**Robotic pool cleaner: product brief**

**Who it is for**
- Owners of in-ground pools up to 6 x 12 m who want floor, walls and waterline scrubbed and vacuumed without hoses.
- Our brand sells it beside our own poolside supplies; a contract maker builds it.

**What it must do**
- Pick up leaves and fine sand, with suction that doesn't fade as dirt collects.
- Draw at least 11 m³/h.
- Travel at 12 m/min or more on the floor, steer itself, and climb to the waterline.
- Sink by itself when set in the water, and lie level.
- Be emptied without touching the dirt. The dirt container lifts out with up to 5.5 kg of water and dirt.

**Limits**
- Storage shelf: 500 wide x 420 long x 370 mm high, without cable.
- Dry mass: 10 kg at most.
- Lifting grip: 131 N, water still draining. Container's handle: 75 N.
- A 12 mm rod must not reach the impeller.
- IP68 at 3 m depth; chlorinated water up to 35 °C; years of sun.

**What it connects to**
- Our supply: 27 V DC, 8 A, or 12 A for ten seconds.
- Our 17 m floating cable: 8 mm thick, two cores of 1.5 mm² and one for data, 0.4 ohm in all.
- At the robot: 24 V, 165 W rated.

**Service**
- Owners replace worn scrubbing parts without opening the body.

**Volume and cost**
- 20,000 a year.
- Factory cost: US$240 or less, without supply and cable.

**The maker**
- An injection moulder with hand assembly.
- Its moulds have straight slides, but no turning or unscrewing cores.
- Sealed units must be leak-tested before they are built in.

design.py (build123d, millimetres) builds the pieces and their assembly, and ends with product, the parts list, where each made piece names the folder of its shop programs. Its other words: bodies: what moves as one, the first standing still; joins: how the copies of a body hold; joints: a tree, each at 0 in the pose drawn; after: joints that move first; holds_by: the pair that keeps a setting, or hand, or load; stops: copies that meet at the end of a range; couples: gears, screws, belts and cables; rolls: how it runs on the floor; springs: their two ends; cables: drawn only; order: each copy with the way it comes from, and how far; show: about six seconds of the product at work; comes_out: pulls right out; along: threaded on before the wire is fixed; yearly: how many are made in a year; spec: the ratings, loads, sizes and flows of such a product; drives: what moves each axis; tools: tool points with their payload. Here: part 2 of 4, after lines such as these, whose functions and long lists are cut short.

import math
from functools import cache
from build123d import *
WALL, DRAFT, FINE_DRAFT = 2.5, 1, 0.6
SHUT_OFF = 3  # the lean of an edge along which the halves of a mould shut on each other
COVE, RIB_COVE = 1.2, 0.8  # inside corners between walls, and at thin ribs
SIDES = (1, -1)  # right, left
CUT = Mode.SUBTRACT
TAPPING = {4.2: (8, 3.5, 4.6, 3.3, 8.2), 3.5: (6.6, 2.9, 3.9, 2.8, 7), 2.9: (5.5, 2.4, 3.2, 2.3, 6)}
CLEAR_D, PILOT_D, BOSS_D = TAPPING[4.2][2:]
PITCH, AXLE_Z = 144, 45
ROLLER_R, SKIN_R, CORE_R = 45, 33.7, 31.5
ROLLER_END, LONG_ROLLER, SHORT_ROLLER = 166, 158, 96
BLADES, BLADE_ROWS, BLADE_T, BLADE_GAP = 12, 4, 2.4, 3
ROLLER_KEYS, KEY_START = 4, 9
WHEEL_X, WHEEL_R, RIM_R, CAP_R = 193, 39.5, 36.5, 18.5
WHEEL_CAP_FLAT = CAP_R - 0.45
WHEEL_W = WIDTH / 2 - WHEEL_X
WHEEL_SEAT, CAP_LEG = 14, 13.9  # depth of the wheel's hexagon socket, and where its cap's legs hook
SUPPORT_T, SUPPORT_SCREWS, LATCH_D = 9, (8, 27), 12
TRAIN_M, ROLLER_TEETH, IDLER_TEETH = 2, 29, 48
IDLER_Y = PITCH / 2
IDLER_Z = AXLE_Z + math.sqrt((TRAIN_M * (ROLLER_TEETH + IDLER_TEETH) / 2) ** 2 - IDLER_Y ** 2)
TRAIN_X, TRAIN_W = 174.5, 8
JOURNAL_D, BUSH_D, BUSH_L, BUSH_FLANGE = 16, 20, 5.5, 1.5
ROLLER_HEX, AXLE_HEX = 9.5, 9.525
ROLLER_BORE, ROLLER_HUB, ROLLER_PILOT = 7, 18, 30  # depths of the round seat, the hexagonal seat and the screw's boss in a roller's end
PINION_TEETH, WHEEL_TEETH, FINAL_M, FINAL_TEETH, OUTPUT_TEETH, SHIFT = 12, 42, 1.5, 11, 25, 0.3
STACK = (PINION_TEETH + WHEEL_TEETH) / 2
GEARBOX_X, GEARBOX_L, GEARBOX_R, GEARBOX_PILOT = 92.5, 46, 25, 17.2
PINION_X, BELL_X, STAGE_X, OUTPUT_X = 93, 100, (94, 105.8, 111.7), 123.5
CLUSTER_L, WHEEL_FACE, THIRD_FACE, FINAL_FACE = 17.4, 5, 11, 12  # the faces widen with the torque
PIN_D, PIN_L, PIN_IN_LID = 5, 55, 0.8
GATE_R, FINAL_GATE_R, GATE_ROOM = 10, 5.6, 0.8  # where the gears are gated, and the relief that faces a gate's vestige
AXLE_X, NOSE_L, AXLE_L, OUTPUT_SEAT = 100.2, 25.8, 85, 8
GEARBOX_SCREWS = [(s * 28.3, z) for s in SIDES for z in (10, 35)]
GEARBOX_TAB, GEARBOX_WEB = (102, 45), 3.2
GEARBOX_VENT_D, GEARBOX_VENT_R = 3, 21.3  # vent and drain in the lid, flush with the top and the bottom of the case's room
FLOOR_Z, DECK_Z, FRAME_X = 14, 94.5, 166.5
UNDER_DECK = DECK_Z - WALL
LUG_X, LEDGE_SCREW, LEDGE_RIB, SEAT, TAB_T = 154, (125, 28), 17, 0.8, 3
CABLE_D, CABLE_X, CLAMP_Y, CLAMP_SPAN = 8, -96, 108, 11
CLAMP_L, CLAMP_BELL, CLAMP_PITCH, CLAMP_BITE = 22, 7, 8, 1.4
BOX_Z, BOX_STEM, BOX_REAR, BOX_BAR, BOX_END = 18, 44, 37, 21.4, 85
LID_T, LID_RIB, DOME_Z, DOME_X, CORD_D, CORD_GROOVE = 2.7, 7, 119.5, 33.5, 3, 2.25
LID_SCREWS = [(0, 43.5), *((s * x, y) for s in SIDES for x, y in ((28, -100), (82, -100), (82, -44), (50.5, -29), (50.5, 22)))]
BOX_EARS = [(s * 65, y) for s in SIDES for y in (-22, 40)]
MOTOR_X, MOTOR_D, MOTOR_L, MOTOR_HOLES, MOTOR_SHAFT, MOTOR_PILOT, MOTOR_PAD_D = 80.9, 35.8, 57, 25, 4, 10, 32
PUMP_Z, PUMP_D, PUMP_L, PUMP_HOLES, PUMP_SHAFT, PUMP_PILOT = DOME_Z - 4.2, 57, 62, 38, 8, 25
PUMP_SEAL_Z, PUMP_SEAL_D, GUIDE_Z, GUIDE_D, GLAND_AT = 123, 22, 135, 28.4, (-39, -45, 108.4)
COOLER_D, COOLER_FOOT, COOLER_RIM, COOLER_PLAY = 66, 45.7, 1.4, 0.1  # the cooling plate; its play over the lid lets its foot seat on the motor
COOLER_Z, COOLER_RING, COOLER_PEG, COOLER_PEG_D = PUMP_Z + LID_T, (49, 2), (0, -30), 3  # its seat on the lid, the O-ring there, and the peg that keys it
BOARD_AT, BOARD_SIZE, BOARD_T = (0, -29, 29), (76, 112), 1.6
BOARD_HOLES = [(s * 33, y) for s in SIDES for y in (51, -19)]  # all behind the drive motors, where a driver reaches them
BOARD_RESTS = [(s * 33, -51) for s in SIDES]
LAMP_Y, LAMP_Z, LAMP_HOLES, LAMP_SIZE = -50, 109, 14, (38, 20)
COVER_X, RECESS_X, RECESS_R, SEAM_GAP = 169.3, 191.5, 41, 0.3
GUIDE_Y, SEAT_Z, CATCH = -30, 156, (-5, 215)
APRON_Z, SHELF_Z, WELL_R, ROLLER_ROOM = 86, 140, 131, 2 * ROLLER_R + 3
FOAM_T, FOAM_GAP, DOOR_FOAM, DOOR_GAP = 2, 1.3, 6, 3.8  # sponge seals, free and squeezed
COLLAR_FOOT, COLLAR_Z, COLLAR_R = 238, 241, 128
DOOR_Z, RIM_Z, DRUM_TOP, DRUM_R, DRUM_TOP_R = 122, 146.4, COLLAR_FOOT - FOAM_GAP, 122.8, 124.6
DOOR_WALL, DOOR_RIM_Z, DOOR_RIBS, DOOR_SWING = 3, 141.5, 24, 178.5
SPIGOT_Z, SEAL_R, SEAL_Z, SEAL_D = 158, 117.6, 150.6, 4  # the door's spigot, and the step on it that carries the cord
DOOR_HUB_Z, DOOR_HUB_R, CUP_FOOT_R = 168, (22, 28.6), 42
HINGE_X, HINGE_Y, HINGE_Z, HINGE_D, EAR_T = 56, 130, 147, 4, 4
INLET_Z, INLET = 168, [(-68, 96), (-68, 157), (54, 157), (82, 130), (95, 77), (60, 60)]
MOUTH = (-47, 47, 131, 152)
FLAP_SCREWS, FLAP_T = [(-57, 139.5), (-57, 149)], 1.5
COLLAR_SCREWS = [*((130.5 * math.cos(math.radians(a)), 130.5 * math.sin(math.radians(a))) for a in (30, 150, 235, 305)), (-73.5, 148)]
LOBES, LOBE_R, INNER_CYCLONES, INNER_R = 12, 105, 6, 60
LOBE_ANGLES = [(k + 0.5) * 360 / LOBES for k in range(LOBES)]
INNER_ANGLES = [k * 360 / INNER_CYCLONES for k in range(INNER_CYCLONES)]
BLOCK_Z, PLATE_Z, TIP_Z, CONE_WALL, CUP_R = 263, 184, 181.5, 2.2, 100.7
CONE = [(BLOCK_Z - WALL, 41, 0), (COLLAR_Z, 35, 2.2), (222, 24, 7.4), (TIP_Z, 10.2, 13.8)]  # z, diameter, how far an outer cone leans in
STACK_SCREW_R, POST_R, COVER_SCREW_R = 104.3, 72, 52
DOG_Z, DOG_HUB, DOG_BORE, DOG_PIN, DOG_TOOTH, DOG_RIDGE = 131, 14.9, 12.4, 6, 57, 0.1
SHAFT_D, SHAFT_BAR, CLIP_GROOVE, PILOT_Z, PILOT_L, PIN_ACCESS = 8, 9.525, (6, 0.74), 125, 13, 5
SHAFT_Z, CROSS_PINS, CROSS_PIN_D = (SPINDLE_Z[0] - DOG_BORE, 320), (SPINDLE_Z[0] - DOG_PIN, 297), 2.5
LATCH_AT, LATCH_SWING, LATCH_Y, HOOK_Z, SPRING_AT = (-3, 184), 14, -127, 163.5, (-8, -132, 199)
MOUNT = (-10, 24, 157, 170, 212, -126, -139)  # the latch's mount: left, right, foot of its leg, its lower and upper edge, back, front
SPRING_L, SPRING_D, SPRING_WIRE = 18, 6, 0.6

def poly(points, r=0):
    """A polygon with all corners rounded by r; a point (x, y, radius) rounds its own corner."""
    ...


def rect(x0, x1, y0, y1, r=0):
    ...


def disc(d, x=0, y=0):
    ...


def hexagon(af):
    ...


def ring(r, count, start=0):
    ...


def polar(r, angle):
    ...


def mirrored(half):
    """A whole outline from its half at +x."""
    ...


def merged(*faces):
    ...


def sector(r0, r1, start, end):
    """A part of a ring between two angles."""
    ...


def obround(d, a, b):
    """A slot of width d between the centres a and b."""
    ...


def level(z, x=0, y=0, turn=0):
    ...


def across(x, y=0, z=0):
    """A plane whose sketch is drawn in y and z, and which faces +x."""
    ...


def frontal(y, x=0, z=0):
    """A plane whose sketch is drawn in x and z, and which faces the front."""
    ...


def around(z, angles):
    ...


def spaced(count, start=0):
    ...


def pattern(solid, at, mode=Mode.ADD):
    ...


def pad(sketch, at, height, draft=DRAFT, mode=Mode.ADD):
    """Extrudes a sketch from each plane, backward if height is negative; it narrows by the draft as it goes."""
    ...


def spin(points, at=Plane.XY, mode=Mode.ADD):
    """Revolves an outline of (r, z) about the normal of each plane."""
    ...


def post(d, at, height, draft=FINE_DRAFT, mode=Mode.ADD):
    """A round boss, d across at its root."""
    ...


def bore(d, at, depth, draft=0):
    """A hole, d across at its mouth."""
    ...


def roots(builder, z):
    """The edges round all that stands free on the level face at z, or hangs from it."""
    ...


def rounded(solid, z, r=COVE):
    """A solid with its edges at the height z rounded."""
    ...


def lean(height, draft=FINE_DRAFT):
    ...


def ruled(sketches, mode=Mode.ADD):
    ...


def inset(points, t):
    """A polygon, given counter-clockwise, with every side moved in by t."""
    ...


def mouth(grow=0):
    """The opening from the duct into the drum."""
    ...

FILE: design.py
def cable_saddle(t, foot=0):
    """The cable's channel with its bell mouth at the rear, grown by t."""
    def arch(r):
        high, side = CABLE_D / 2, r + lean(CABLE_D / 2 - foot, 2)
        return Face(Wire([Edge.make_three_point_arc((r, high), (0, high + r), (-r, high)), *Polyline((-r, high), (-side, foot), (side, foot), (r, high)).edges()]))

    rows = [(-CLAMP_L / 2, 0), (CLAMP_L / 2, 0), (CLAMP_L / 2 + CLAMP_BELL / 2, 0.6), (CLAMP_L / 2 + CLAMP_BELL, 2.6)]
    return ruled([frontal(y) * arch(CABLE_D / 2 + t + flare) for y, flare in rows], Mode.PRIVATE)


def make_cable_clamp():
    """The strain relief: its three ribs bend the cable over two on the deck and bite into the jacket."""
    outside, channel = cable_saddle(WALL), cable_saddle(0, -1)
    with BuildPart() as clamp:
        pad(obround(12, (-CLAMP_SPAN, 0), (CLAMP_SPAN, 0)), Plane.XY, 3)
        add(outside)
        add(channel, mode=CUT)
        pad(rect(-4.2, 4.2, -1.4, 1.4), [level(CABLE_D + 0.5, 0, k * CLAMP_PITCH) for k in (-1, 0, 1)], -CLAMP_BITE - 0.5, 20)
        bore(CLEAR_D, [level(0, s * CLAMP_SPAN) for s in SIDES], 3)
    return clamp.part


# ---------------------------------------------------------------- gears
def teeth(module, count, shift=0, thin=0):
    """An involute spur gear's outline, 20 degrees, with a tooth on +x and 0.15 module of backlash in a pair."""
    alpha, pitch_r = math.radians(20), module * count / 2
    base, tip, root = pitch_r * math.cos(alpha), pitch_r + module * (1 + shift) - thin, pitch_r - module * (1.25 - shift) - thin
    involute = lambda a: math.tan(a) - a
    thick = module * (math.pi / 2 + 2 * shift * math.tan(alpha) - 0.075) - 2 * thin
    half = lambda r: math.degrees(thick / 2 / pitch_r + involute(alpha) - involute(math.acos(min(base / r, 1))))
    start, step, edges = max(base, root + 0.3 * module), 360 / count, []
    flank = [start, (start + tip) / 2, tip]
    for a in spaced(count):
        for s in SIDES:
            edges.append(Edge.make_line(polar(root, a + s * half(start) * 1.06), polar(start, a + s * half(start))))
            edges.append(Edge.make_three_point_arc(*(polar(r, a + s * half(r)) for r in flank)))
        edges.append(Edge.make_line(polar(tip, a - half(tip)), polar(tip, a + half(tip))))
        edges.append(Edge.make_line(polar(root, a + half(start) * 1.06), polar(root, a + step - half(start) * 1.06)))
    face = Face(Wire(edges))
    return face if face.normal_at().Z > 0 else -face


def meshed(phase, count, other, bearing):
    """The angle of a gear of `other` teeth that lies at `bearing` from one of `count` teeth, so that they mesh."""
    return bearing + 180 + (180 - (phase - bearing) * count) / other


def side_gear(count):
    """Teeth, rim and web of a gear of the side train; z runs outward from its inner face."""
    rim = TRAIN_M * (count / 2 - 1.25) - 3
    pad(teeth(TRAIN_M, count), Plane.XY, TRAIN_W, 0)
    spin([(JOURNAL_D / 2 + 1, 0), (rim, 0), (rim - 0.2, 2.7, COVE), (JOURNAL_D / 2 + 1.2, 2.7, COVE)], mode=CUT)
    spin([(JOURNAL_D / 2 + 1, TRAIN_W), (rim, TRAIN_W), (rim - 0.2, 5.3, COVE), (JOURNAL_D / 2 + 1.2, 5.3, COVE)], mode=CUT)
    post(JOURNAL_D + 2, level(-0.7), 1, 0)
    post(JOURNAL_D + 2, level(TRAIN_W + 0.7), -1, 0)
    return rim


def roller_gear_ends():
    return FRAME_X + 0.2 - TRAIN_X, WHEEL_X - 0.3 - TRAIN_X


def make_roller_gear():
    """It stays between its two bushes; the roller's axle slides through its hexagonal bore."""
    inner, outer = roller_gear_ends()
    with BuildPart() as gear:
        side_gear(ROLLER_TEETH)
        post(JOURNAL_D + 0.1, Plane.XY, inner)
        post(JOURNAL_D + 0.1, level(TRAIN_W), outer - TRAIN_W)
        for end, way in ((inner, 1), (outer, -1)):
            pad(hexagon(ROLLER_HEX + 0.45), level(end), way * (outer - inner) / 2, FINE_DRAFT, CUT)
        spin([(0, outer), (6, outer), (4.8, outer - 1.2), (0, outer - 1.2)], mode=CUT)
    return gear.part


def roller_axle_length():
    return WHEEL_X + WHEEL_SEAT - ROLLER_END + ROLLER_HUB


def make_roller_axle():
    """It turns wheel and roller. One screw through it holds both; with that undone it pulls out, and the roller unsnaps."""
    length, corner = roller_axle_length(), ROLLER_HEX / math.sqrt(3)
    waist, end = CLEAR_D / 2, CLEAR_D / 2 + lean(length / 2, 0.55)
    with BuildPart() as axle:
        pad(hexagon(ROLLER_HEX), Plane.XY, length, 0)
        spin([(end, 0), (corner - 1.2, 0), (corner + 0.3, 1.5), (corner + 0.3, length - 1.5), (corner - 1.2, length), (end, length), (waist, length / 2)], mode=Mode.INTERSECT)
    return axle.part


def make_idler():
    """The front one sits on the gearbox's axle and drives the train."""
    inner, outer = FRAME_X + 0.3 - TRAIN_X, RECESS_X - 2 - TRAIN_X
    floor = AXLE_X + AXLE_L + 0.3 - TRAIN_X
    with BuildPart() as idler:
        rim = side_gear(IDLER_TEETH)
        for way in SIDES:
            pad(rect(JOURNAL_D / 2, rim + 1, -1, 1), around(TRAIN_W / 2, spaced(6)), way * 3.4)
        bore(18, [level(0, *p) for p in ring(28, 6, 30)], TRAIN_W)
        post(JOURNAL_D + 0.1, Plane.XY, inner)
        post(JOURNAL_D + 0.1, level(TRAIN_W), outer - TRAIN_W)
        pad(hexagon(AXLE_HEX + 0.55), level(inner), floor - inner, FINE_DRAFT, CUT)
        spin([(0, inner), (6.3, inner), (4.8, inner + 1.5), (0, inner + 1.5)], mode=CUT)
    return idler.part


def make_bush():
    """A flanged plain bearing that the pool's water lubricates; z = 0 is under its flange."""
    r, outer = JOURNAL_D / 2 + 0.16, BUSH_D / 2 + 0.04
    with BuildPart() as bush:
        spin([(r + 0.5, -BUSH_FLANGE), (outer + 2, -BUSH_FLANGE), (outer + 2, 0), (outer, 0), (outer - lean(BUSH_L - 0.6), BUSH_L - 0.6),
              (outer - 0.4, BUSH_L), (r + 0.4, BUSH_L), (r, BUSH_L - 0.4), (r + lean(BUSH_L + 0.6), 0.5 - BUSH_FLANGE)])
    return bush.part


def d_shaft(d, flat):
    return disc(d).intersect(rect(-d, d / 2 - flat, -d, d)).faces()[0]


def make_motor_pinion():
    """A light press on the motor's flat; the flat's shoulder and the bell of the gearbox's lid shut it in."""
    with BuildPart() as pinion:
        pad(teeth(1, PINION_TEETH, SHIFT), Plane.XY, BELL_X - 0.3 - PINION_X, 0)
        pad(d_shaft(MOTOR_SHAFT - 0.04, 0.5), Plane.XY, 8, 0, CUT)
        pad(d_shaft(MOTOR_SHAFT + 0.56, 0.5), Plane.XY, 0.5, 30, CUT)
    return pinion.part


def cluster_hollows(face, length):
    """The recess in a cluster's wheel, and its bore, which is cored from both ends so that it stays close to the pin."""
    spin([(5.4, 0), (17, 0), (16.8, face - WALL, COVE), (5.6, face - WALL, COVE)], mode=CUT)
    waist, mouth = PIN_D / 2 + 0.06, PIN_D / 2 + 0.06 + lean(length / 2, 0.55)
    spin([(0, 0), (mouth, 0), (waist, length / 2), (mouth, length), (0, length)], mode=CUT)


def drafted_teeth(module, count, shift, z0, z1):
    ruled([level(z0) * teeth(module, count, shift), level(z1) * teeth(module, count, shift, lean(z1 - z0))])


def make_cluster_gear():
    with BuildPart() as cluster:
        pad(teeth(1, WHEEL_TEETH, -SHIFT), Plane.XY, WHEEL_FACE, 0)
        drafted_teeth(1, PINION_TEETH, SHIFT, WHEEL_FACE, CLUSTER_L)
        cluster_hollows(WHEEL_FACE, CLUSTER_L)
        post(3.4, level(WHEEL_FACE - WALL, GATE_R), WALL - WHEEL_FACE, DRAFT)  # takes the gate, clear of the hub's thrust face
    return cluster.part


def make_final_cluster():
    length = OUTPUT_X + FINAL_FACE + 0.2 - STAGE_X[2]
    with BuildPart() as cluster:
        drafted_teeth(1, WHEEL_TEETH, -SHIFT, THIRD_FACE, 0)
        drafted_teeth(FINAL_M, FINAL_TEETH, SHIFT, THIRD_FACE, length)
        cluster_hollows(THIRD_FACE, length)
    return cluster.part


def make_output_gear():
    """It is pressed on the axle, so that the two run as one shaft between the case's bush and the lid's bell."""
    length = GEARBOX_X + GEARBOX_L + 7 - OUTPUT_X
    with BuildPart() as gear:
        drafted_teeth(FINAL_M, OUTPUT_TEETH, -SHIFT, 0, FINAL_FACE)
        spin([(8.5, FINAL_FACE), (14.2, FINAL_FACE), (14, WALL), (8.7, WALL)], mode=CUT)
        post(JOURNAL_D, level(FINAL_FACE), length - FINAL_FACE)
        seat = AXLE_HEX - 0.06
        pad(hexagon(seat), level(WALL), OUTPUT_SEAT, 0, CUT)
        pad(hexagon(seat), level(WALL + OUTPUT_SEAT), length - WALL - OUTPUT_SEAT, -0.55, CUT)
        spin([(0, length), (6.3, length), (4.8, length - 1.5), (0, length - 1.5)], mode=CUT)
        bore(PIN_D - 0.04, Plane.XY, WALL)
    return gear.part


def make_axle():
    """Hexagon bar; its nose runs in the gearbox's lid, and the second cluster gear on its nose."""
    r, corner = PIN_D / 2, AXLE_HEX / math.sqrt(3)
    with BuildPart() as axle:
        pad(hexagon(AXLE_HEX), Plane.XY, AXLE_L, 0)
        spin([(0, 0), (r - 0.5, 0), (r, 0.5), (r, NOSE_L), (corner - 1, NOSE_L), (corner + 0.5, NOSE_L + 1.5), (corner + 0.5, AXLE_L - 1.5),
              (corner - 1, AXLE_L), (0, AXLE_L)], mode=Mode.INTERSECT)
    return axle.part


def gearbox_outline(t=0):
    return obround(2 * (GEARBOX_R - t), (0, 0), (0, STACK))


def make_gearbox_case():
    """The motor's and the axle's axis is z, pointing outward from the open face; y is up."""
    tab_x, tab_y = GEARBOX_TAB[0] - GEARBOX_X, DECK_Z + SEAT - IDLER_Z
    with BuildPart() as case:
        pad(gearbox_outline(), Plane.XY, GEARBOX_L)
        post(TAPPING[2.9][4] + 0.4, [level(0, x, y) for x, y in GEARBOX_SCREWS], 9, DRAFT)
        for x, y in GEARBOX_SCREWS:
            pad(obround(GEARBOX_WEB, (x, y), (x * 0.7, y)), Plane.XY, 9)  # ties the boss to the wall
        root = lean(tab_x - 4)
        pad(rect(-GEARBOX_TAB[1] - 7, GEARBOX_TAB[1] + 7, tab_y - root, tab_y + TAB_T + root), Plane.XY, tab_x + 8, FINE_DRAFT)
        bore(CLEAR_D, [Plane((s * GEARBOX_TAB[1], tab_y - 1, tab_x), z_dir=(0, 1, 0)) for s in SIDES], 5)
        post(BUSH_D + 2 * WALL, level(GEARBOX_L), BUSH_L - WALL, DRAFT)
        post(PIN_D + 5, level(GEARBOX_L, 0, STACK), PIN_L - PIN_IN_LID - GEARBOX_L + 2.3, DRAFT)
        pad(gearbox_outline(2.2), Plane.XY, GEARBOX_L - WALL, 0.7, CUT)
        # The final cluster bears on a collar round its pin, and its gate runs in the groove outside it
        groove = [(FINAL_GATE_R - 1.8, 0), (FINAL_GATE_R + 1.8, 0), (FINAL_GATE_R + 1.2, GATE_ROOM), (FINAL_GATE_R - 1.2, GATE_ROOM)]
        spin(groove, level(GEARBOX_L - WALL, 0, STACK), CUT)
        bore(BUSH_D, level(GEARBOX_L - WALL + BUSH_L), -BUSH_L, FINE_DRAFT)
        bore(PIN_D - 0.05, level(GEARBOX_L - WALL, 0, STACK), PIN_L - PIN_IN_LID - GEARBOX_L + WALL)
        bore(TAPPING[2.9][3], [level(0, x, y) for x, y in GEARBOX_SCREWS], 9, FINE_DRAFT)
    return case.part


def bell_room():
    """The inside of the lid's bell: it sits on the motor box's boss, and houses the pinion, whose gate runs in the relief in its roof."""
    r, roof = GEARBOX_PILOT / 2, BELL_X - GEARBOX_X
    return spin([(0, -WALL), (r + 0.4, -WALL), (r, 0.4 - WALL), (r - lean(roof + WALL), roof), (5, roof), (4.4, roof + GATE_ROOM), (0, roof + GATE_ROOM)], mode=Mode.PRIVATE)


def wheel_room():
    """The room for the first wheel, which opens a window in the lid's bell; it leans, as the mould's halves shut there."""
    top = STAGE_X[1] - 0.3 - GEARBOX_X
    return post(WHEEL_TEETH + 3.4, level(top, 0, STACK), -top, SHUT_OFF, Mode.PRIVATE)


def make_gearbox_lid():
    """Its bell reaches over the motor's pinion, and is the axle's inner bearing."""
    roof, top, r = BELL_X + 3.5 - GEARBOX_X, STAGE_X[1] - 0.3 - GEARBOX_X, PIN_D / 2 + 0.1
    with BuildPart() as lid:
        pad(gearbox_outline(), Plane.XY, -WALL, 0)
        for x, y in GEARBOX_SCREWS:
            pad(obround(6.6, (x, y), (x * 0.7, y)), Plane.XY, -WALL, 0)
        post(GEARBOX_PILOT + 2 * WALL, Plane.XY, roof, DRAFT)
        post(PIN_D + 4, level(roof), top - roof, DRAFT)
        add(wheel_room(), mode=CUT)
        add(bell_room(), mode=CUT)
        spin([(0, 0), (r, 0), (r, top - 0.4), (r + 0.4, top), (0, top)], mode=CUT)
        spin([(0, 0), (5, 0), (4.8, STAGE_X[0] - GEARBOX_X - 0.3), (0, STAGE_X[0] - GEARBOX_X - 0.3)], level(0, 0, STACK))
        bore(PIN_D + 0.1, level(-PIN_IN_LID - 0.3, 0, STACK), 5)  # blind, so that the pin can't walk out
        bore(TAPPING[2.9][2], [level(0, x, y) for x, y in GEARBOX_SCREWS], -WALL)
        # The case floods and drains through the lower hole, and its air leaves by the upper one
        bore(GEARBOX_VENT_D, [level(0, 0, y) for y in (-GEARBOX_VENT_R, STACK + GEARBOX_VENT_R)], -WALL)
    return lid.part


# ---------------------------------------------------------------- rollers and wheels
def roller_core(length):
    """Half of a roller's cage; z runs inward from the roller's end."""
    half, seat = length / 2 - 0.2, JOURNAL_D / 2 + 0.15
    with BuildPart() as core:
        spin([(0, 0), (SKIN_R - 0.5, 0), (SKIN_R - 0.5, 2.2), (CORE_R, 2.2), (CORE_R - lean(half, 0.55), half), (CORE_R - 2.6 - lean(half, 0.55), half),
              (CORE_R - 2.6 - 2 * lean(half, 0.55), 3), (seat + 2.4, 3), (seat + 2.2, ROLLER_BORE + 1.5), (8.1, ROLLER_BORE + 3.5), (7.9, ROLLER_HUB + WALL),
              (BOSS_D / 2 + 0.1, ROLLER_HUB + WALL), (BOSS_D / 2, ROLLER_PILOT), (0, ROLLER_PILOT)])
        # The seat for the latch's stub, then a funnel into the axle's socket
        spin([(0, 0), (seat + 0.7, 0), (seat + 0.1, 0.6), (seat, ROLLER_BORE), (4.7, ROLLER_BORE + 2), (0, ROLLER_BORE + 2)], mode=CUT)
        pad(hexagon(ROLLER_HEX + 0.35), level(ROLLER_BORE), ROLLER_HUB - ROLLER_BORE, FINE_DRAFT, CUT)
        bore(PILOT_D + 0.1, level(ROLLER_HUB), ROLLER_PILOT - ROLLER_HUB, FINE_DRAFT)
        pad(rect(CORE_R - 6, CORE_R + 2, -2.8, 2.8), around(half, spaced(ROLLER_KEYS)), KEY_START - 1 - half, FINE_DRAFT, CUT)
        bore(11, [level(0, *p) for p in ring(19, 6, 30)], 3)
    return core.part

def roller_skin(length):
    """The ribbed skin about its middle: four rows of slanted blades make one chevron."""
    row, half = length / BLADE_ROWS, length / 2
    twist = 360 / BLADES * length / LONG_ROLLER  # of one blade
    slant = math.degrees(math.atan2(2 * ROLLER_R * math.sin(math.radians(twist / 2)), row))
    with BuildPart() as skin:
        post(2 * SKIN_R, level(2.4 - half), length - 4.8, 0)
        for k in range(BLADE_ROWS // 2):
            z0, z1 = k * row + BLADE_GAP / 2, (k + 1) * row - BLADE_GAP / 2
            z1 = min(z1, half - 2.4)
            envelope = spin([(SKIN_R - 3, z0), (SKIN_R - 3, z1), (ROLLER_R, z1), (ROLLER_R, z0)], level(0, turn=90), Mode.PRIVATE)
            tip = (row / 2 - 2.4) / math.cos(math.radians(slant))  # the outer rows end in a bevel
            end = [(48, row), (18, row)] if k == 0 else [(48, tip - 12), (34, tip + 4), (18, tip + 4)]
            plate = pad(poly([(18, -row), (48, -row), *end]), frontal(BLADE_T / 2), BLADE_T, 0, Mode.PRIVATE)
            blade = (Rot(Z=-twist * (k + 0.5)) * Pos(0, 0, (k + 0.5) * row) * Rot(X=slant) * plate & envelope).solid()
            pattern(Compound([blade, blade.mirror(Plane.XY)]), around(0, spaced(BLADES)))
        bore(2 * CORE_R - 0.8, level(-half), length)
        pad(rect(CORE_R - 2.6, CORE_R + 0.5, -1.9, 1.9), around(KEY_START - half, spaced(ROLLER_KEYS)), length - 2 * KEY_START, 0)
    return skin.part


def make_long_core():
    return roller_core(LONG_ROLLER)


def make_short_core():
    return roller_core(SHORT_ROLLER)


def make_long_skin():
    return roller_skin(LONG_ROLLER)


def make_short_skin():
    return roller_skin(SHORT_ROLLER)


def make_roller_support():
    """It hangs under the deck; the rollers' latches snap up into its jaws. The axle is x, and the plate leans toward +y."""
    top, r, (near, far) = UNDER_DECK - AXLE_Z, LATCH_D / 2, SUPPORT_SCREWS
    with BuildPart() as support:
        outline = poly([(-r - 2.6, -6), (r + 2.6, -6), (r + 2.6, 7), (far + 4.5, top - 14), (far + 4.5, top, COVE + 0.2), (near - 12, top), (-r - 2.6, 7)])
        pocket = poly([(-r, 8.6), (r + 0.8, 8.6), (far + 0.5, top - 13.5), (far - 4.2, top - 13.5), (far - 4.2, top - WALL), (near + 4.2, top - WALL), (near + 4.2, top - 13.5),
                       (near - 4.2, top - 13.5), (near - 4.2, top - WALL), (near - 9.7, top - WALL)])
        for way in SIDES:
            pad(outline, across(0), way * SUPPORT_T / 2)
            pad(pocket, across(way * SUPPORT_T / 2), way * (1.3 - SUPPORT_T / 2), mode=CUT)
            bore(LATCH_D + 0.25, across(way * SUPPORT_T / 2), -way * SUPPORT_T / 2, DRAFT)
            for mouth in (rect(0.5 - r, r - 0.5, -7, 0), poly(mirrored([(r + 1, -7), (r - 1, -2.4)]))):
                pad(mouth, across(way * SUPPORT_T / 2), -way * SUPPORT_T / 2, mode=CUT)
        bore(PILOT_D, [level(top, 0, y) for y in SUPPORT_SCREWS], -11.5, FINE_DRAFT)
    return support.part


def make_roller_latch():
    """The stub on which a roller's inner end runs; z = 0 is the middle of the support."""
    face, r = ROLLER_END - LONG_ROLLER - 0.5, JOURNAL_D / 2
    tip = face + ROLLER_BORE
    with BuildPart() as latch:
        spin([(0, 0.3), (LATCH_D / 2 - 0.4, 0.3), (LATCH_D / 2, 0.7), (LATCH_D / 2, SUPPORT_T / 2 + 0.3), (15, SUPPORT_T / 2 + 0.3), (15, face), (r, face),
              (r - 0.1, tip - 0.6), (r - 0.7, tip), (r - 2.4, tip), (r - 2.6, face), (3.6, face), (3.5, 2.6), (0, 2.6)])
    return latch.part


@cache
def make_wheel():
    """z runs outward from the wheel's inner face."""
    face, floor = WHEEL_W - 1, WHEEL_SEAT + WALL
    with BuildPart() as wheel:
        spin([(0, 0), (7.4, 0), (7.6, WHEEL_SEAT, COVE), (CAP_R + 2, WHEEL_SEAT, WALL), (CAP_R + 2.2, face - 4.2, COVE), (RIM_R - 2.7, face - 2.4, COVE), (RIM_R - 2.2, 0),
              (RIM_R + 1.2, 0), (RIM_R + 1.2, 1.5), (RIM_R, 1.5), (RIM_R - 0.4, face - 0.8), (RIM_R - 1.2, face), (CAP_R + 0.6, face - 2), (CAP_R + 0.1, face - 2.5),
              (CAP_R, floor, 0.5), (0, floor)])
        pad(hexagon(ROLLER_HEX + 0.35), Plane.XY, WHEEL_SEAT, FINE_DRAFT, CUT)
        spin([(0, 0), (6.1, 0), (4.8, 1.3), (0, 1.3)], mode=CUT)
        bore(CLEAR_D, Plane.XY, floor)
        pad(rect(CAP_LEG - 2.6, CAP_LEG + 0.05, -3, 3), around(WHEEL_SEAT, spaced(2)), WALL, 0, CUT)
        drop = merged(disc(4.2, 31), poly([(22.5, -0.6), (31, -2), (31, 2), (22.5, 0.6)]))
        pad(drop, around(face - 5, spaced(3, 90)), 6, 0, CUT)
    return wheel.part


def tread_notches(row):
    """Five notches from the tyre's inner edge (row 0) or, between them, from its outer edge."""
    return pad(rect(WHEEL_R - 1.3, WHEEL_R + 2, -1.4, 1.4), around(row * (WHEEL_W - 2), spaced(5, row * 36)), -14 if row else 14, mode=Mode.PRIVATE)


def make_tyre():
    width = WHEEL_W - 2
    with BuildPart() as tyre:
        spin([(RIM_R - 1, 0.4), (WHEEL_R - 0.5, 0.4), (WHEEL_R, 1), (WHEEL_R - 0.6, width - 1.4), (WHEEL_R - 1.8, width), (RIM_R - 1, width)])
        add(tread_notches(0) + tread_notches(1), mode=CUT)
        add(make_wheel(), mode=CUT)
    return tyre.part


def make_wheel_cap():
    """Two legs snap through the wheel's floor; their barbs let go when it is prised."""
    high = WHEEL_W - WHEEL_SEAT - WALL
    with BuildPart() as cap:
        with BuildSketch(Plane.XZ):
            with BuildLine():
                Polyline((0, high - 2), (CAP_R - 1.9, high - 4.4), (CAP_R - 1.7, 0), (CAP_R - 0.5, 0), (CAP_R - 0.2, 0.5), (CAP_R - 0.1, high - 3))
                RadiusArc((CAP_R - 0.1, high - 3), (0, high), -59)
                Line((0, high), (0, high - 2))
            make_face()
        revolve(axis=Axis.Z)
        pad(rect(-6, 6, WHEEL_CAP_FLAT, CAP_R + 2), Plane.XY, high, FINE_DRAFT, CUT)  # the gate's flat
        leg = [(-1.3, high - 3), (-1.15, -5), (-0.4, -5), (0.45, -WALL - 0.75), (0.45, -WALL - 0.45), (0, -WALL), (0, 0), (0.5, 0), (0.6, high - 3)]
        width = pad(rect(0, CAP_R, -2.7, 2.7), level(high), -high - 6, FINE_DRAFT, Mode.PRIVATE)
        pattern(pad(poly(leg), frontal(4, CAP_LEG), 8, 0, Mode.PRIVATE) & width, around(0, spaced(2)))
    return cap.part


# ---------------------------------------------------------------- motor box
def box_outline(grow=0, r=6):
    """The motor box from above at its rim: a stem for the pump and a bar for the two drive motors."""
    stem, end, front, back = BOX_STEM + grow, BOX_END + grow, -IDLER_Y - BOX_BAR - grow, -IDLER_Y + BOX_BAR + grow
    face = poly(mirrored([(end, front), (end, back), (stem, back), (stem, BOX_REAR + grow)]))
    hollow = lambda v: abs(abs(v.X) - stem) < 0.01 and abs(v.Y - back) < 0.01
    face = face.fillet_2d(r - grow, [v for v in face.vertices() if hollow(v)])
    corners = [(end, front), (end, back), (stem, BOX_REAR + grow)]
    return face.fillet_2d(r + grow - 1, [v for v in face.vertices() if any(abs(abs(v.X) - x) + abs(v.Y - y) < 0.01 for x, y in corners)])


def box_wall_x(z, grow=0):
    return BOX_END + grow - lean(DECK_Z - z)


def motor_screw_seats():
    return [Plane((s * (box_wall_x(IDLER_Z) + 0.6), -IDLER_Y + t * MOTOR_HOLES / 2, IDLER_Z), z_dir=(s, 0, 0)) for s in SIDES for t in SIDES]


def lid_lugs(width):
    """From each of the lid's screws to the box's wall."""
    wall = box_outline(-1).outer_wire()
    return [obround(width, screw, tuple(wall.closest_points(Vertex(*screw, 0))[0])[:2]) for screw in LID_SCREWS]


def make_motor_box():
    floor = BOX_Z + WALL
    with BuildPart() as box:
        pad(box_outline(), level(DECK_Z), BOX_Z - DECK_Z, FINE_DRAFT)
        pad(box_outline(4.1), level(DECK_Z), -4.6)
        # The lid's bosses are part of the flange, and a web ties each to the wall
        post(TAPPING[3.5][4], [level(DECK_Z, x, y) for x, y in LID_SCREWS], -11.5, DRAFT)
        for lug, web in zip(lid_lugs(6), lid_lugs(2.4)):
            pad(lug, level(DECK_Z), -4.6)
            pad(web, level(DECK_Z), -11.5)
        # Seats of the lip seals and of the motor screws' sealing washers
        ends = [Plane((s * (BOX_END - 1), -IDLER_Y, IDLER_Z), z_dir=(s, 0, 0)) for s in SIDES]
        post(GEARBOX_PILOT, ends, GEARBOX_X - 0.3 - BOX_END + 1)
        post(7.5, motor_screw_seats(), -1.5, 0)
        add(rounded(pad(box_outline(-WALL), level(DECK_Z), floor - DECK_Z, FINE_DRAFT, Mode.PRIVATE), floor), mode=CUT)
        bore(11.9, [e.offset(GEARBOX_X - 0.3 - BOX_END + 1) for e in ends], -6, FINE_DRAFT)
        bore(MOTOR_PILOT + 0.1, [e.offset(5) for e in ends], -8)
        bore(3.3, motor_screw_seats(), -5)
        groove = pad(box_outline(2.75), level(DECK_Z), -CORD_GROOVE, 0, Mode.PRIVATE) - pad(box_outline(-1.05), level(DECK_Z), -CORD_GROOVE, 0, Mode.PRIVATE)
        add(groove, mode=CUT)
        bore(TAPPING[3.5][3], [level(DECK_Z, x, y) for x, y in LID_SCREWS], -11.5, FINE_DRAFT)
        standoffs = [level(floor, x, y + BOARD_AT[1]) for x, y in BOARD_HOLES]
        post(TAPPING[2.9][4], standoffs, BOARD_AT[2] - floor, DRAFT)
        post(3.4, [level(floor, x, y + BOARD_AT[1]) for x, y in BOARD_RESTS], BOARD_AT[2] - floor, DRAFT)
        bore(TAPPING[2.9][3], [s.offset(BOARD_AT[2] - floor) for s in standoffs], floor - BOARD_AT[2], FINE_DRAFT)
    return box.part


def make_box_gasket():
    """A ring of 3 mm cord of 50 Shore A, about its middle plane; the lid squeezes it by a quarter."""
    path = box_outline(0.85).outer_wire()
    with BuildPart() as gasket:
        sweep(Plane(path @ 0, z_dir=path % 0) * disc(CORD_D), path)
    return gasket.part


def dome_outline(t=0):
    return rect(-DOME_X + t, DOME_X - t, -67 + t, DOME_X - t, 9 - t)


def lamp_room():
    """The front of the dome, where its roof stays high."""
    return rect(-DOME_X, DOME_X, -IDLER_Y, -DOME_X - WALL)


def gland_seat():
    return Plane(GLAND_AT, z_dir=(-1, 0, 0))


def gland_pocket():
    return rect(GLAND_AT[0] + WALL, 2 * WALL - DOME_X, GLAND_AT[1] - 8.4, GLAND_AT[1] + 8.4)


def make_box_lid(gland_hole=16):
    """The gland's hole is tapped M16 x 1.5."""
    top, roof = DECK_Z + LID_T, DOME_Z - WALL
    with BuildPart() as lid:
        pad(box_outline(4.1), level(DECK_Z), LID_T, 0)
        # An upstand over the gasket keeps the lid flat between its screws; at the gland it steps aside
        pad(box_outline(2.6), level(top), LID_RIB)
        add(rounded(pad(box_outline(0.1), level(top + LID_RIB), -LID_RIB, mode=Mode.PRIVATE), top), mode=CUT)
        add(rounded(pad(dome_outline(), level(top), DOME_Z - top, mode=Mode.PRIVATE), DOME_Z, WALL))
        fillet(roots(lid, top), COVE)
        gx, gy, gz = GLAND_AT
        pad(rect(-BOX_END - 5, gx, gy - 11.2, gy + 11.2), level(top + LID_RIB), -LID_RIB, mode=CUT)
        for lug in lid_lugs(8):
            pad(lug, level(DECK_Z), LID_T, 0)
        for x, y in BOX_EARS:
            pad(obround(9.6, (x, y), (x * 0.62, y - 4 * (y > 0))), level(DECK_Z), LID_T, 0)
        with BuildSketch(mode=Mode.PRIVATE) as arch:
            with BuildLine():
                Polyline((-10.7, 0), (-10.9, top - gz), (10.9, top - gz), (10.7, 0))
                ThreePointArc((10.7, 0), (0, 10.7), (-10.7, 0))
            make_face()
        pad(arch.face(), across(*GLAND_AT), 9, 0)
        # Over the pump the dome steps down, so that the cooling plate lies flush
        pad(rect(-DOME_X - 1, DOME_X + 1, -DOME_X, DOME_X + 1), level(DOME_Z), COOLER_Z - DOME_Z, mode=CUT)
        # Stiffening ribs over the bar
        ribs = (-IDLER_Y - 6, gy - 13.5)
        for s in SIDES:
            for y in ribs:
                pad(rect(s * (DOME_X - 9), s * (BOX_END + 1.5), y - 1.1, y + 1.1), level(top), LID_RIB)
        feet = lid.edges().filter_by(Axis.X).filter_by_position(Axis.Z, top - 0.01, top + 0.01)
        fillet([edge for edge in feet if any(abs(edge.center().Y - y) < 1.2 for y in ribs)], RIB_COVE)
        low, high = (rounded(pad(dome_outline(WALL), level(DECK_Z), z - DECK_Z, mode=Mode.PRIVATE), z) for z in (PUMP_Z, roof))
        add(low, mode=CUT)
        add(high & pad(lamp_room(), level(PUMP_Z - 2 * COVE), WALL + 2 * COVE, mode=Mode.PRIVATE), mode=CUT)
        pad(gland_pocket(), level(DECK_Z), 4, mode=CUT)
        # The opening for the cooling plate's foot, the groove of its O-ring, and the peg that takes the motor's torque
        hole, (d, cord) = COOLER_FOOT / 2 + 0.15, COOLER_RING
        spin([(0, PUMP_Z), (hole, PUMP_Z), (hole + lean(LID_T, DRAFT), COOLER_Z), (0, COOLER_Z)], mode=CUT)
        r, half, deep = (d + cord) / 2, 2 * cord / 3, 0.75 * cord - COOLER_PLAY
        spin([(r - half, 0), (r + half, 0), (r + half, -deep), (r - half, -deep)], level(COOLER_Z), CUT)
        post(COOLER_PEG_D, level(COOLER_Z, *COOLER_PEG), DOME_Z - COOLER_Z, 3)
        bore(gland_hole, gland_seat(), -10, 0 if gland_hole == 16 else FINE_DRAFT)
        # The lamp: a collar for the lens's O-ring and two bosses
        post(19.4, level(roof, 0, LAMP_Y), -3, DRAFT)
        post(TAPPING[2.9][4], [level(roof, s * LAMP_HOLES, LAMP_Y) for s in SIDES], LAMP_Z + 2 - roof, DRAFT)
        bore(TAPPING[2.9][3], [level(LAMP_Z + 2, s * LAMP_HOLES, LAMP_Y) for s in SIDES], roof - LAMP_Z - 1, FINE_DRAFT)
        bore(15.2, level(roof, 0, LAMP_Y), -3)
        bore(12.2, level(roof, 0, LAMP_Y), WALL)
        bore(TAPPING[3.5][2], [level(DECK_Z, x, y) for x, y in LID_SCREWS], LID_T)
        bore(CLEAR_D, [level(DECK_Z, x, y) for x, y in BOX_EARS], LID_T)
    return lid.part


def cooler_holes():
    """Places and diameters of the cooling plate's holes: the motor's four screws, and the lid's peg."""
    return [*((p, 4.5) for p in ring(PUMP_HOLES / 2, 4, 45)), (COOLER_PEG, COOLER_PEG_D + 0.5)]


def cooler_outside():
    """The cooling plate's outside (r, z): foot, rim, and the post on which the canister's sleeve is centred."""
    foot, rim, guide, under = COOLER_FOOT / 2, COOLER_D / 2, GUIDE_D / 2 - 0.05, DOME_Z - COOLER_RIM
    return [(foot - 0.5, PUMP_Z), (foot, PUMP_Z + 0.5), (foot, under, 0.4), (rim, under), (rim, DOME_Z - 0.4), (rim - 0.4, DOME_Z),
            (guide, DOME_Z, 0.4), (guide, GUIDE_Z - 1.2), (guide - 1.2, GUIDE_Z)]


def cooler_inside():
    """Its bore (r, z) from the top: the lip seal's seat, and the pilot in which the motor's spigot centres the shaft."""
    seal, pilot, neck = PUMP_SEAL_D / 2, PUMP_PILOT / 2 + 0.05, 9.5
    return [(seal + 0.5, GUIDE_Z), (seal, GUIDE_Z - 1.5), (seal, PUMP_SEAL_Z), (neck, PUMP_SEAL_Z),
            (neck, PUMP_Z + 2.3), (pilot, PUMP_Z + 2.3), (pilot, PUMP_Z + 0.5), (pilot + 0.5, PUMP_Z)]


def make_cooling_plate():
    """It forms the dome's top and leads the pump motor's heat to the pool; its foot lies on the motor's flange in thermal paste."""
    with BuildPart() as plate:
        spin([*cooler_outside(), *cooler_inside()])
        for p, d in cooler_holes():
            bore(d, level(DOME_Z, *p), PUMP_Z - DOME_Z)
    return plate.part


def make_lens():
    high = DOME_Z + 0.5 - LAMP_Z
    with BuildPart() as lens:
        pad(obround(15, (-LAMP_HOLES + 2, 0), (LAMP_HOLES - 2, 0)), Plane.XY, 2, 0)
        spin([(0, 0), (7.4, 0), (7.3, 5.3), (6.02, 5.3), (5.96, high - 0.6), (5.4, high), (0, high)])
        spin([(0, 0), (5, 0), (4.8, 3), (3.8, 3.4), (3.6, high - WALL), (0, high - WALL)], mode=CUT)
        bore(TAPPING[2.9][2], [level(0, s * LAMP_HOLES) for s in SIDES], 2)
    return lens.part


def circuit_board(size, holes):
    with BuildPart() as board:
        pad(rect(-size[0] / 2, size[0] / 2, -size[1] / 2, size[1] / 2), Plane.XY, BOARD_T, 0)
        bore(TAPPING[2.9][2], [level(0, x, y) for x, y in holes], BOARD_T)
    return board.part


def make_control_board():
    return circuit_board(BOARD_SIZE, BOARD_HOLES)


def make_light_board():
    return circuit_board(LAMP_SIZE, [(s * LAMP_HOLES, 0) for s in SIDES])


def make_drive_motor_pad():
    """A rigid wedge that takes up the draft of the box's wall and sets the motor square; its tab, on the thick side, points up."""
    thick = box_wall_x(IDLER_Z, -WALL) - MOTOR_X
    with BuildPart() as wedge:
        pad(merged(disc(MOTOR_PAD_D), rect(-3, 3, 0, MOTOR_D / 2 + 2.5)), Plane.XY, thick + 1, 0)
        split(bisect_by=Plane((0, 0, thick), z_dir=(0, -lean(1), 1)), keep=Keep.BOTTOM)
        bore(MOTOR_PILOT + 0.4, Plane.XY, thick + 1)
        bore(3.4, [level(0, *p) for p in ring(MOTOR_HOLES / 2, 2)], thick + 1)
    return wedge.part


def make_drive_motor():
    """A 36 mm can with its Hall encoder at the back; z = 0 is its mounting face."""
    with BuildPart() as motor:
        spin([(0, -MOTOR_L - 8), (15, -MOTOR_L - 8), (15, -MOTOR_L), (MOTOR_D / 2, -MOTOR_L), (MOTOR_D / 2, -1.5), (MOTOR_D / 2 - 1.5, 0), (0, 0)])
        pad(rect(-7, 7, 10, 18), level(-MOTOR_L - 7), 6, 0)
        post(MOTOR_PILOT, Plane.XY, 3, 0)
        bore(MOTOR_SHAFT + 0.1, level(3), -13)
        spin([(0, -10), (12, -10), (12, -46), (0, -46)], mode=CUT)
        bore(3, [level(0, *p) for p in ring(MOTOR_HOLES / 2, 2)], -6)
    return motor.part


def make_drive_rotor():
    tip = BELL_X - 0.3 - MOTOR_X
    with BuildPart() as rotor:
        spin([(0, -45.8), (11.7, -45.8), (11.7, -10.2), (MOTOR_SHAFT / 2, -10.2), (MOTOR_SHAFT / 2, tip - 0.4), (MOTOR_SHAFT / 2 - 0.4, tip), (0, tip)])
        pad(rect(MOTOR_SHAFT / 2 - 0.5, 5, -5, 5), level(PINION_X - MOTOR_X), 10, 0, CUT)
    return rotor.part


def make_pump_motor():
    """A 57 mm brushless motor with its commutation board in the rear cap; z = 0 is the face of its flange, whose holes are blind."""
    r = PUMP_D / 2
    with BuildPart() as motor:
        spin([(0, -PUMP_L), (r - 2, -PUMP_L), (r, 2 - PUMP_L), (r, 12 - PUMP_L), (r - 0.6, 12 - PUMP_L), (r - 0.6, -10), (r, -10), (r, -1), (r - 1, 0), (0, 0)])
        post(PUMP_PILOT, Plane.XY, 2, 0)
        bore(PUMP_SHAFT + 0.1, level(2), -12)
        spin([(0, -10), (14, -10), (14, -48), (0, -48)], mode=CUT)
        bore(4, [level(0, *p) for p in ring(PUMP_HOLES / 2, 4, 45)], -8)
    return motor.part


def make_pump_rotor():
    tip, r = DOG_Z + DOG_BORE - PUMP_Z, PUMP_SHAFT / 2
    with BuildPart() as rotor:
        spin([(0, -47.8), (13.6, -47.8), (13.6, -10.2), (r, -10.2), (r, tip - 0.5), (r - 0.5, tip), (0, tip)])
        bore(CROSS_PIN_D, across(-6, 0, DOG_Z + DOG_PIN - PUMP_Z), 12)
    return rotor.part


def lip_seal(shaft, outer, width):
    with BuildPart() as seal:
        spin([(shaft / 2, 0), (outer / 2, 0), (outer / 2, width), (outer / 2 - 1.2, width), (outer / 2 - 1.2, 1.5), (shaft / 2 + 1.4, 1.5),
              (shaft / 2 + 1.4, width - 1), (shaft / 2, width - 1)])
    return seal.part


def make_dog():
    """Half of the coupling, from the end of its hub; its three teeth are pointed, so that the halves find each other."""
    corners = [polar(7.6, -DOG_TOOTH / 2), polar(11.4, -DOG_TOOTH / 2), polar(11.6, 0), polar(11.4, DOG_TOOTH / 2), polar(7.6, DOG_TOOTH / 2)]
    half = DOG_RIDGE / 2
    tip = [(8.4, -half), (10.4, -half), (10.45, 0), (10.4, half), (8.4, half)]
    with BuildPart() as dog:
        spin([(0, 0), (6.2, 0), (6.4, DOG_HUB - WALL), (12, DOG_HUB - WALL), (12, DOG_HUB), (0, DOG_HUB)])
        tooth = ruled([poly(corners), level(7.5) * poly(inset(corners, lean(7.5))), level(10) * poly(tip)], Mode.PRIVATE)
        pattern(tooth, around(DOG_HUB, spaced(3)))
        bore(SHAFT_D + 0.3, Plane.XY, DOG_BORE, FINE_DRAFT)
        bore(CROSS_PIN_D, across(-8, 0, DOG_PIN), 16)
    return dog.part


# ---------------------------------------------------------------- canister
def drum_r(z):
    return DRUM_R + (DRUM_TOP_R - DRUM_R) * (z - RIM_Z) / (DRUM_TOP - RIM_Z)


def drum_cone(t, z0=RIM_Z, z1=DRUM_TOP):
    return spin([(0, z0), (drum_r(z0) - t, z0), (drum_r(z1) - t, z1), (0, z1)], mode=Mode.PRIVATE)


def inlet_body(t, past=0):
    """The scroll at the drum's back that turns the water in at a tangent, t inside its skin."""
    return pad(poly(inset(INLET[::-1], t), 8 - t), level(DRUM_TOP + past), INLET_Z + t - DRUM_TOP - past, 0.7, Mode.PRIVATE)


def inlet_window():
    """The notch in the drum's wall at the scroll's far end."""
    return pad(poly([(30, 100), (78, 62), (92.2, 78), (87.8, 96), (46, 124)]), level(DRUM_TOP + 1), INLET_Z + WALL + 0.4 - DRUM_TOP, mode=Mode.PRIVATE)


def mount_walls():
    """The top and the right wall of the latch's mount, from the front."""
    left, right, foot, _, top, _, _ = MOUNT
    return poly([(left, top), (left, top - WALL), (right - WALL, top - WALL, 1), (right - WALL, foot), (right, foot), (right, top, 3.5)])


def make_drum():
    ear = HINGE_X + EAR_T
    with BuildPart() as drum:
        add([drum_cone(0), inlet_body(0)])
        spin([(0, DRUM_TOP - 3), (COLLAR_R - 0.5, DRUM_TOP - 3), (COLLAR_R - 0.5, DRUM_TOP), (0, DRUM_TOP)])
        for x, y in COLLAR_SCREWS:
            post(TAPPING[2.9][4] + 0.6, level(DRUM_TOP, x, y), -9, DRAFT)
            post(TAPPING[2.9][4], level(DRUM_TOP, x, y), FOAM_GAP, 0)  # the collar is screwed down on these
            inward = Vector(x, y) * 0.955 if y < 100 else Vector(x + 6, y)
            pad(obround(2.4, (x, y), inward), level(DRUM_TOP), -9)
        for s in SIDES:
            # A tapered lug in each of the trim's guides, and the ears of the door's hinge
            pad(poly(mirrored([(2.2, -lean(12)), (4.1, 4), (4.1, 18)])), across(s * 117, GUIDE_Y, SEAT_Z), s * 19, FINE_DRAFT)
            pad(rect(-1.8, 1.8, 3.6, 15.6), across(s * 136, GUIDE_Y, SEAT_Z), -s * 15.6, FINE_DRAFT, CUT)
            plate = pad(rect(s * HINGE_X, s * ear, 100, HINGE_Y + 5.3), level(INLET_Z + 1), HINGE_Z - 5.5 - INLET_Z, FINE_DRAFT, Mode.PRIVATE)
            profile = poly([(100, INLET_Z + 1), (100, 151), (120, 151), (125, HINGE_Z - 4.5), (HINGE_Y + 6, HINGE_Z - 4.5), (HINGE_Y + 6, INLET_Z + 1)])
            add(plate & pad(profile, across(-70), 140, 0, Mode.PRIVATE))
        bore(HINGE_D, across(-70, HINGE_Y, HINGE_Z), 140)
        # The rib and the boss that the latch's mount is welded to
        pad(mount_walls(), frontal(-118), -MOUNT[5] - 118, FINE_DRAFT)
        post(9, frontal(-121, *LATCH_AT), -LATCH_Y - 121.3)
        bore(4, frontal(LATCH_Y + 0.3, *LATCH_AT), -3, 2)
        add(drum_cone(WALL, RIM_Z - 6, DRUM_TOP + 1), mode=CUT)
        spin([(0, RIM_Z), (DRUM_R - 1.1, RIM_Z), (DRUM_R - WALL, RIM_Z + 3), (0, RIM_Z + 3)], mode=CUT)  # leads the door's seal in
        add([inlet_body(WALL, 1) - post(2 * DRUM_TOP_R, level(INLET_Z), 80, mode=Mode.PRIVATE), inlet_window()], mode=CUT)
        pad(mouth(), level(INLET_Z), WALL + 0.1, 0, CUT)
        post(TAPPING[2.9][4], [level(INLET_Z + 1, x, y) for x, y in FLAP_SCREWS], -9, DRAFT)
        bore(TAPPING[2.9][3], [level(INLET_Z + WALL, x, y) for x, y in FLAP_SCREWS], -8.8, FINE_DRAFT)
        bore(TAPPING[2.9][3], [level(COLLAR_FOOT, x, y) for x, y in COLLAR_SCREWS], -8.5, FINE_DRAFT)
    return drum.part


def make_valve_flap():
    """The check valve: two screws hold it at one end, and the flow bends it up off the inlet's mouth."""
    with BuildPart() as flap:
        pad(rect(FLAP_SCREWS[0][0] - 6, MOUTH[1] + 3, MOUTH[2] - 3, MOUTH[3] + 1.4, 3), Plane.XY, FLAP_T, 0)
        bore(TAPPING[2.9][2], [level(0, x, y) for x, y in FLAP_SCREWS], FLAP_T)
    return flap.part


def door_finger():
    """The room under the ridge of the door's tab; its back and sides lean, as the mould's halves shut there."""
    grow = lean(HOOK_Z - SHELF_Z, SHUT_OFF)
    return ruled([level(SHELF_Z) * rect(-3.2 - grow, 3.2 + grow, -140.3, -130.2 + grow), level(HOOK_Z) * rect(-3.2, 3.2, -140.1, -130.2)], Mode.PRIVATE)


def make_door():
    """Its spigot seals inside the drum, so that it stays tight when the water in a lifted canister bows it."""
    floor, flange, (hole, hub) = DOOR_Z + DOOR_WALL, DOOR_RIM_Z + DOOR_WALL, DOOR_HUB_R
    inside, ear_x = SEAL_R - 2.2, HINGE_X + EAR_T + 0.3
    with BuildPart() as door:
        spin([(33, DOOR_Z), (96, DOOR_Z), (119, DOOR_RIM_Z), (126.2, DOOR_RIM_Z), (126.4, 149), (123.9, 149), (123.75, flange, COVE), (SEAL_R + 2.3, flange, COVE),
              (SEAL_R + 2.2, SEAL_Z), (SEAL_R, SEAL_Z, RIB_COVE), (SEAL_R - 0.1, SPIGOT_Z), (inside + 0.2, SPIGOT_Z), (inside, DOOR_RIM_Z + 0.9, DOOR_WALL), (95, floor, DOOR_WALL),
              (35, floor, DOOR_WALL), (hub + 0.5, 134), (hub, DOOR_HUB_Z), (hole, DOOR_HUB_Z), (hole, DOOR_HUB_Z - DOOR_WALL), (hub - DOOR_WALL, DOOR_HUB_Z - DOOR_WALL, COVE),
              (hub - 2.5, 133.2)])
        # Deep spokes inside, under the dirt cup, and gussets outside
        start = CUP_FOOT_R + 8
        spoke = pad(rect(start, SEAL_R, -1.2, 1.2), level(floor - 1), SPIGOT_Z - floor, FINE_DRAFT, Mode.PRIVATE)
        profile = [(start + 1, floor - 1), (95, floor - 1), (inside + 1, DOOR_RIM_Z + 0.5), (inside + 1, 152), (100, 141), (start + 21, 141), (start + 1, floor)]
        pattern(spoke & pad(poly(profile), frontal(5), 10, 0, Mode.PRIVATE), around(0, spaced(DOOR_RIBS, 7.5)))
        fillet(door.edges(Select.NEW), COVE)
        gusset = pad(rect(96, 122, -1, 1), level(DOOR_RIM_Z + 0.5), -20, mode=Mode.PRIVATE)
        gusset &= pad(poly([(97, DOOR_Z + 1.6), (108, DOOR_Z + 4), (121, DOOR_RIM_Z), (121, DOOR_RIM_Z + 0.5), (118.4, DOOR_RIM_Z + 0.5)]), frontal(5), 10, 0, Mode.PRIVATE)
        pattern(gusset, around(0, spaced(DOOR_RIBS, 7.5)))
        # The tab that the latch hooks; its foot stands on the apron, as the canister's third seat, and a pad behind it meets the drum's rim
        pad(rect(-15.5, 15.5, -144.6, -122, 1), level(SHELF_Z), DOOR_WALL)
        pad(sector(SEAL_R + 2, 124.5, -98, -82), level(flange), RIM_Z - 0.2 - flange, 0)
        ruled([level(z) * rect(-x, x, y, y + t) for z, x, y, t in ((DOOR_RIM_Z, 13.5, -143.4, 4), (HOOK_Z + 4.5, 8, -142.9, 3.2))])
        add(door_finger(), mode=CUT)
        pad(rect(-3, 3, -140.5, -131), level(HOOK_Z), 4.5)
        for s in SIDES:
            pad(rect(s * 7.6, s * 10.8, -141, -124.5), level(DOOR_RIM_Z), 11)
            # The hinge's ears
            ear = poly([(104, DOOR_RIM_Z), (HINGE_Y + 2, DOOR_RIM_Z), (HINGE_Y + 5.5, HINGE_Z - 1.5), (HINGE_Y + 5.5, HINGE_Z + 1.5), (HINGE_Y + 2, HINGE_Z + 5.4),
                        (HINGE_Y - 14, HINGE_Z + 5.4), (HINGE_Y - 18, 149), (104, 149)])
            plate = pad(rect(s * ear_x, s * (ear_x + 4.4), 100, 145), level(DOOR_RIM_Z), 12, FINE_DRAFT, Mode.PRIVATE)
            add((plate & pad(ear, across(-70), 140, 0, Mode.PRIVATE)) - post(2 * 125, level(130), 30, 0, Mode.PRIVATE))
            pad(sector(SEAL_R + 2, 124.5, 90 - s * 30 - 6, 90 - s * 30 + 6), level(flange), 1.3, 0)
        bore(HINGE_D + 0.3, across(-70, HINGE_Y, HINGE_Z), 140)
    return door.part


def flat_ring(inner, outer, t):
    with BuildPart() as rubber:
        post(outer, Plane.XY, t, 0)
        bore(inner, Plane.XY, t)
    return rubber.part


def make_hub_seal():
    """Like the cup's seal it is drawn free, into both of its faces; the door bows by less than their squeeze."""
    return flat_ring(*(2 * r for r in DOOR_HUB_R), DOOR_FOAM)


def make_cup_seal():
    return flat_ring(2 * CUP_FOOT_R - 4, 2 * CUP_FOOT_R + 9, DOOR_FOAM)

def make_latch():
    """The red lever, which snaps under the door's ridge when a hand presses the door home; the origin is its pivot at its back, and z points to the front."""
    place = lambda points: [(x - LATCH_AT[0], z - LATCH_AT[1], *r) for x, z, *r in points]
    hook = HOOK_Z + 0.04  # the door's squeezed seals press its ridge onto the hook
    outline = place([(-23, 206, 3), (-23, 154, 2), (-11, 154, 3), (1, 162), (1, hook), (-10, hook), (-10, 177.7), (1, 177.7), (10, 178.5), (10, 182),
                     (3.6, 182), (2.5, 189), (-8, 191), (-8, 206)])
    with BuildPart() as latch:
        pad(poly(outline), Plane.XY, 9)
        # A raised rim for the thumb, which turns in at the top and follows the nose at the bottom
        rim = [(-16.5, 205.7), (-22.7, 205.7, 2.7), (-22.7, 154.3, 1.7), (-15, 154.3), (-11.5, 156.7), (-12.8, 158.6), (-15.7, 156.6), (-20.4, 156.6), (-20.4, 203.4), (-16.5, 203.4)]
        pad(poly(place(rim)), level(9), 3, 4)
        pad(poly(place([(-20.4, 202.6), (-20.4, 156.6), (-14.8, 156.6), (-7, 160.8), (-12.4, 160.8), (-12.4, 179.5), (-9.4, 180.2), (-9.4, 188.6),
                        (-10.4, 190), (-10.4, 202.6)])), Plane.XY, 9 - WALL, mode=CUT)
        for dz in (-1, 1):  # lips above and below the spring's end
            x, _, z = SPRING_AT
            pad(poly(place([(x - 1, z + dz * 3.5), (x + 2.5, z + dz * 3.9), (x + 2.5, z + dz * 5.4), (x - 1, z + dz * 5.4)])), Plane.XY, 9)
        bore(7.7, level(9), -9, FINE_DRAFT)
    return latch.part


def make_latch_mount():
    left, right, foot, low, top, back, front = MOUNT
    inner = front + 2.4
    with BuildPart() as mount:
        pad(poly([(left, top), (left, low, 3), (10, low, 1), (10, foot, 2), (right, foot), (right, top, 3.5)]), frontal(inner), 2.4, 25)
        pad(mount_walls(), frontal(inner), inner - back)
        post(7.3, frontal(inner, *LATCH_AT), inner - LATCH_Y - 0.3)
        bore(3.4, frontal(LATCH_Y + 0.3, *LATCH_AT), 9.5, FINE_DRAFT)
        # The spring's channel, whose upper rib stops the squeezed lever, and the two stops of the lever's tail
        tail_low = LATCH_AT[1] - 5.5 * math.cos(math.radians(LATCH_SWING)) - 13 * math.sin(math.radians(LATCH_SWING))
        for x, z0, z1 in ((-0.5, SPRING_AT[2] + 3.4, SPRING_AT[2] + 5.2), (-0.5, SPRING_AT[2] - 5.2, SPRING_AT[2] - 3.4), (6.5, 182, 184), (6.5, tail_low - 2, tail_low)):
            pad(rect(x, right - 1, z0, z1), frontal(inner), inner - LATCH_Y + 1, FINE_DRAFT)
        seat = SPRING_AT[0] + SPRING_L - 0.05
        pad(rect(seat, seat + 2, SPRING_AT[2] - 4, SPRING_AT[2] + 4), frontal(inner), inner - LATCH_Y + 1, FINE_DRAFT)
        pad(poly([(-4.5, 179), (5, 184), (-4.5, 189)]), frontal(front), -0.3, 0, CUT)  # the arrow that shows which way to squeeze
    return mount.part


def make_latch_spring():
    with BuildPart() as spring:
        post(SPRING_D, Plane.XY, SPRING_L, 0)
        bore(SPRING_D - 2 * SPRING_WIRE, Plane.XY, SPRING_L)
    return spring.part


def cyclone(t, leans, past=0):
    """One cone about its mouth's centre, t inside its skin; the outer ones lean toward the middle."""
    rows = [(z, d - 2 * t, -shift * leans) for z, d, shift in CONE]
    if t:
        rows = [(BLOCK_Z + past, rows[0][1] + 0.3, 0), *rows[1:-1], (TIP_Z - past, *rows[-1][1:])]
    if leans:
        return ruled([level(z, x) * disc(d) for z, d, x in rows], Mode.PRIVATE)
    return spin([(0, rows[0][0]), *((d / 2, z) for z, d, _ in rows), (0, rows[-1][0])], mode=Mode.PRIVATE)


def cyclone_places(z=0):
    """The twelve outer and the six inner cyclones; x points outward."""
    return [level(z, *polar(LOBE_R, a), a) for a in LOBE_ANGLES], [level(z, *polar(INNER_R, a), a) for a in INNER_ANGLES]


def cyclone_inlet(past=0):
    """The slot through which water enters a cyclone at a tangent."""
    return pad(rect(-22.5, -3.2, 5.8, 16.8), level(BLOCK_Z + past), COLLAR_Z + 0.5 - BLOCK_Z - past, SHUT_OFF, Mode.PRIVATE)


def lobed(d, r):
    """Twelve lobes d across on a disc of radius r."""
    return merged(disc(2 * r), *(disc(d, *polar(LOBE_R, a)) for a in LOBE_ANGLES))


def stack_screws(z):
    return [level(z, *p) for p in ring(STACK_SCREW_R, 6, 30)]


def cup_posts(z):
    return [level(z, *p) for p in ring(POST_R, 3, 30)]


def post_room(t, past=0):
    return spin([(0, PLATE_Z + WALL + t * 4.2), (4.4 - t * 0.7, PLATE_Z + WALL + t * 4.2), (7 - t, BLOCK_Z + past), (0, BLOCK_Z + past)], mode=Mode.PRIVATE)


def make_cyclone_block():
    (outer, inner), under = cyclone_places(), BLOCK_Z - WALL
    with BuildPart() as block:
        pad(lobed(45.4, 116), level(under), WALL, 0)
        pattern(cyclone(0, True), outer)
        pattern(cyclone(0, False), inner)
        pattern(post_room(0), cup_posts(0))
        fillet(roots(block, under), COVE)
        spin([(108.5, under + 1), (115, under + 1), (115, under), (113.2, under, COVE), (112.8, COLLAR_Z), (110.8, COLLAR_Z), (110.4, under, COVE), (108.5, under)])
        pattern(cyclone(CONE_WALL, True, 0.5), outer, CUT)
        pattern(cyclone(CONE_WALL, False, 0.5), inner, CUT)
        pattern(post_room(2.2, 0.5), cup_posts(0), CUT)
        pattern(cyclone_inlet(0.5), outer + inner, CUT)
        bore(TAPPING[3.5][3], cup_posts(PLATE_Z + WALL), 10, FINE_DRAFT)
        bore(TAPPING[3.5][2], stack_screws(BLOCK_Z), -WALL)
        bore(27.2, level(BLOCK_Z), -WALL)
    return block.part
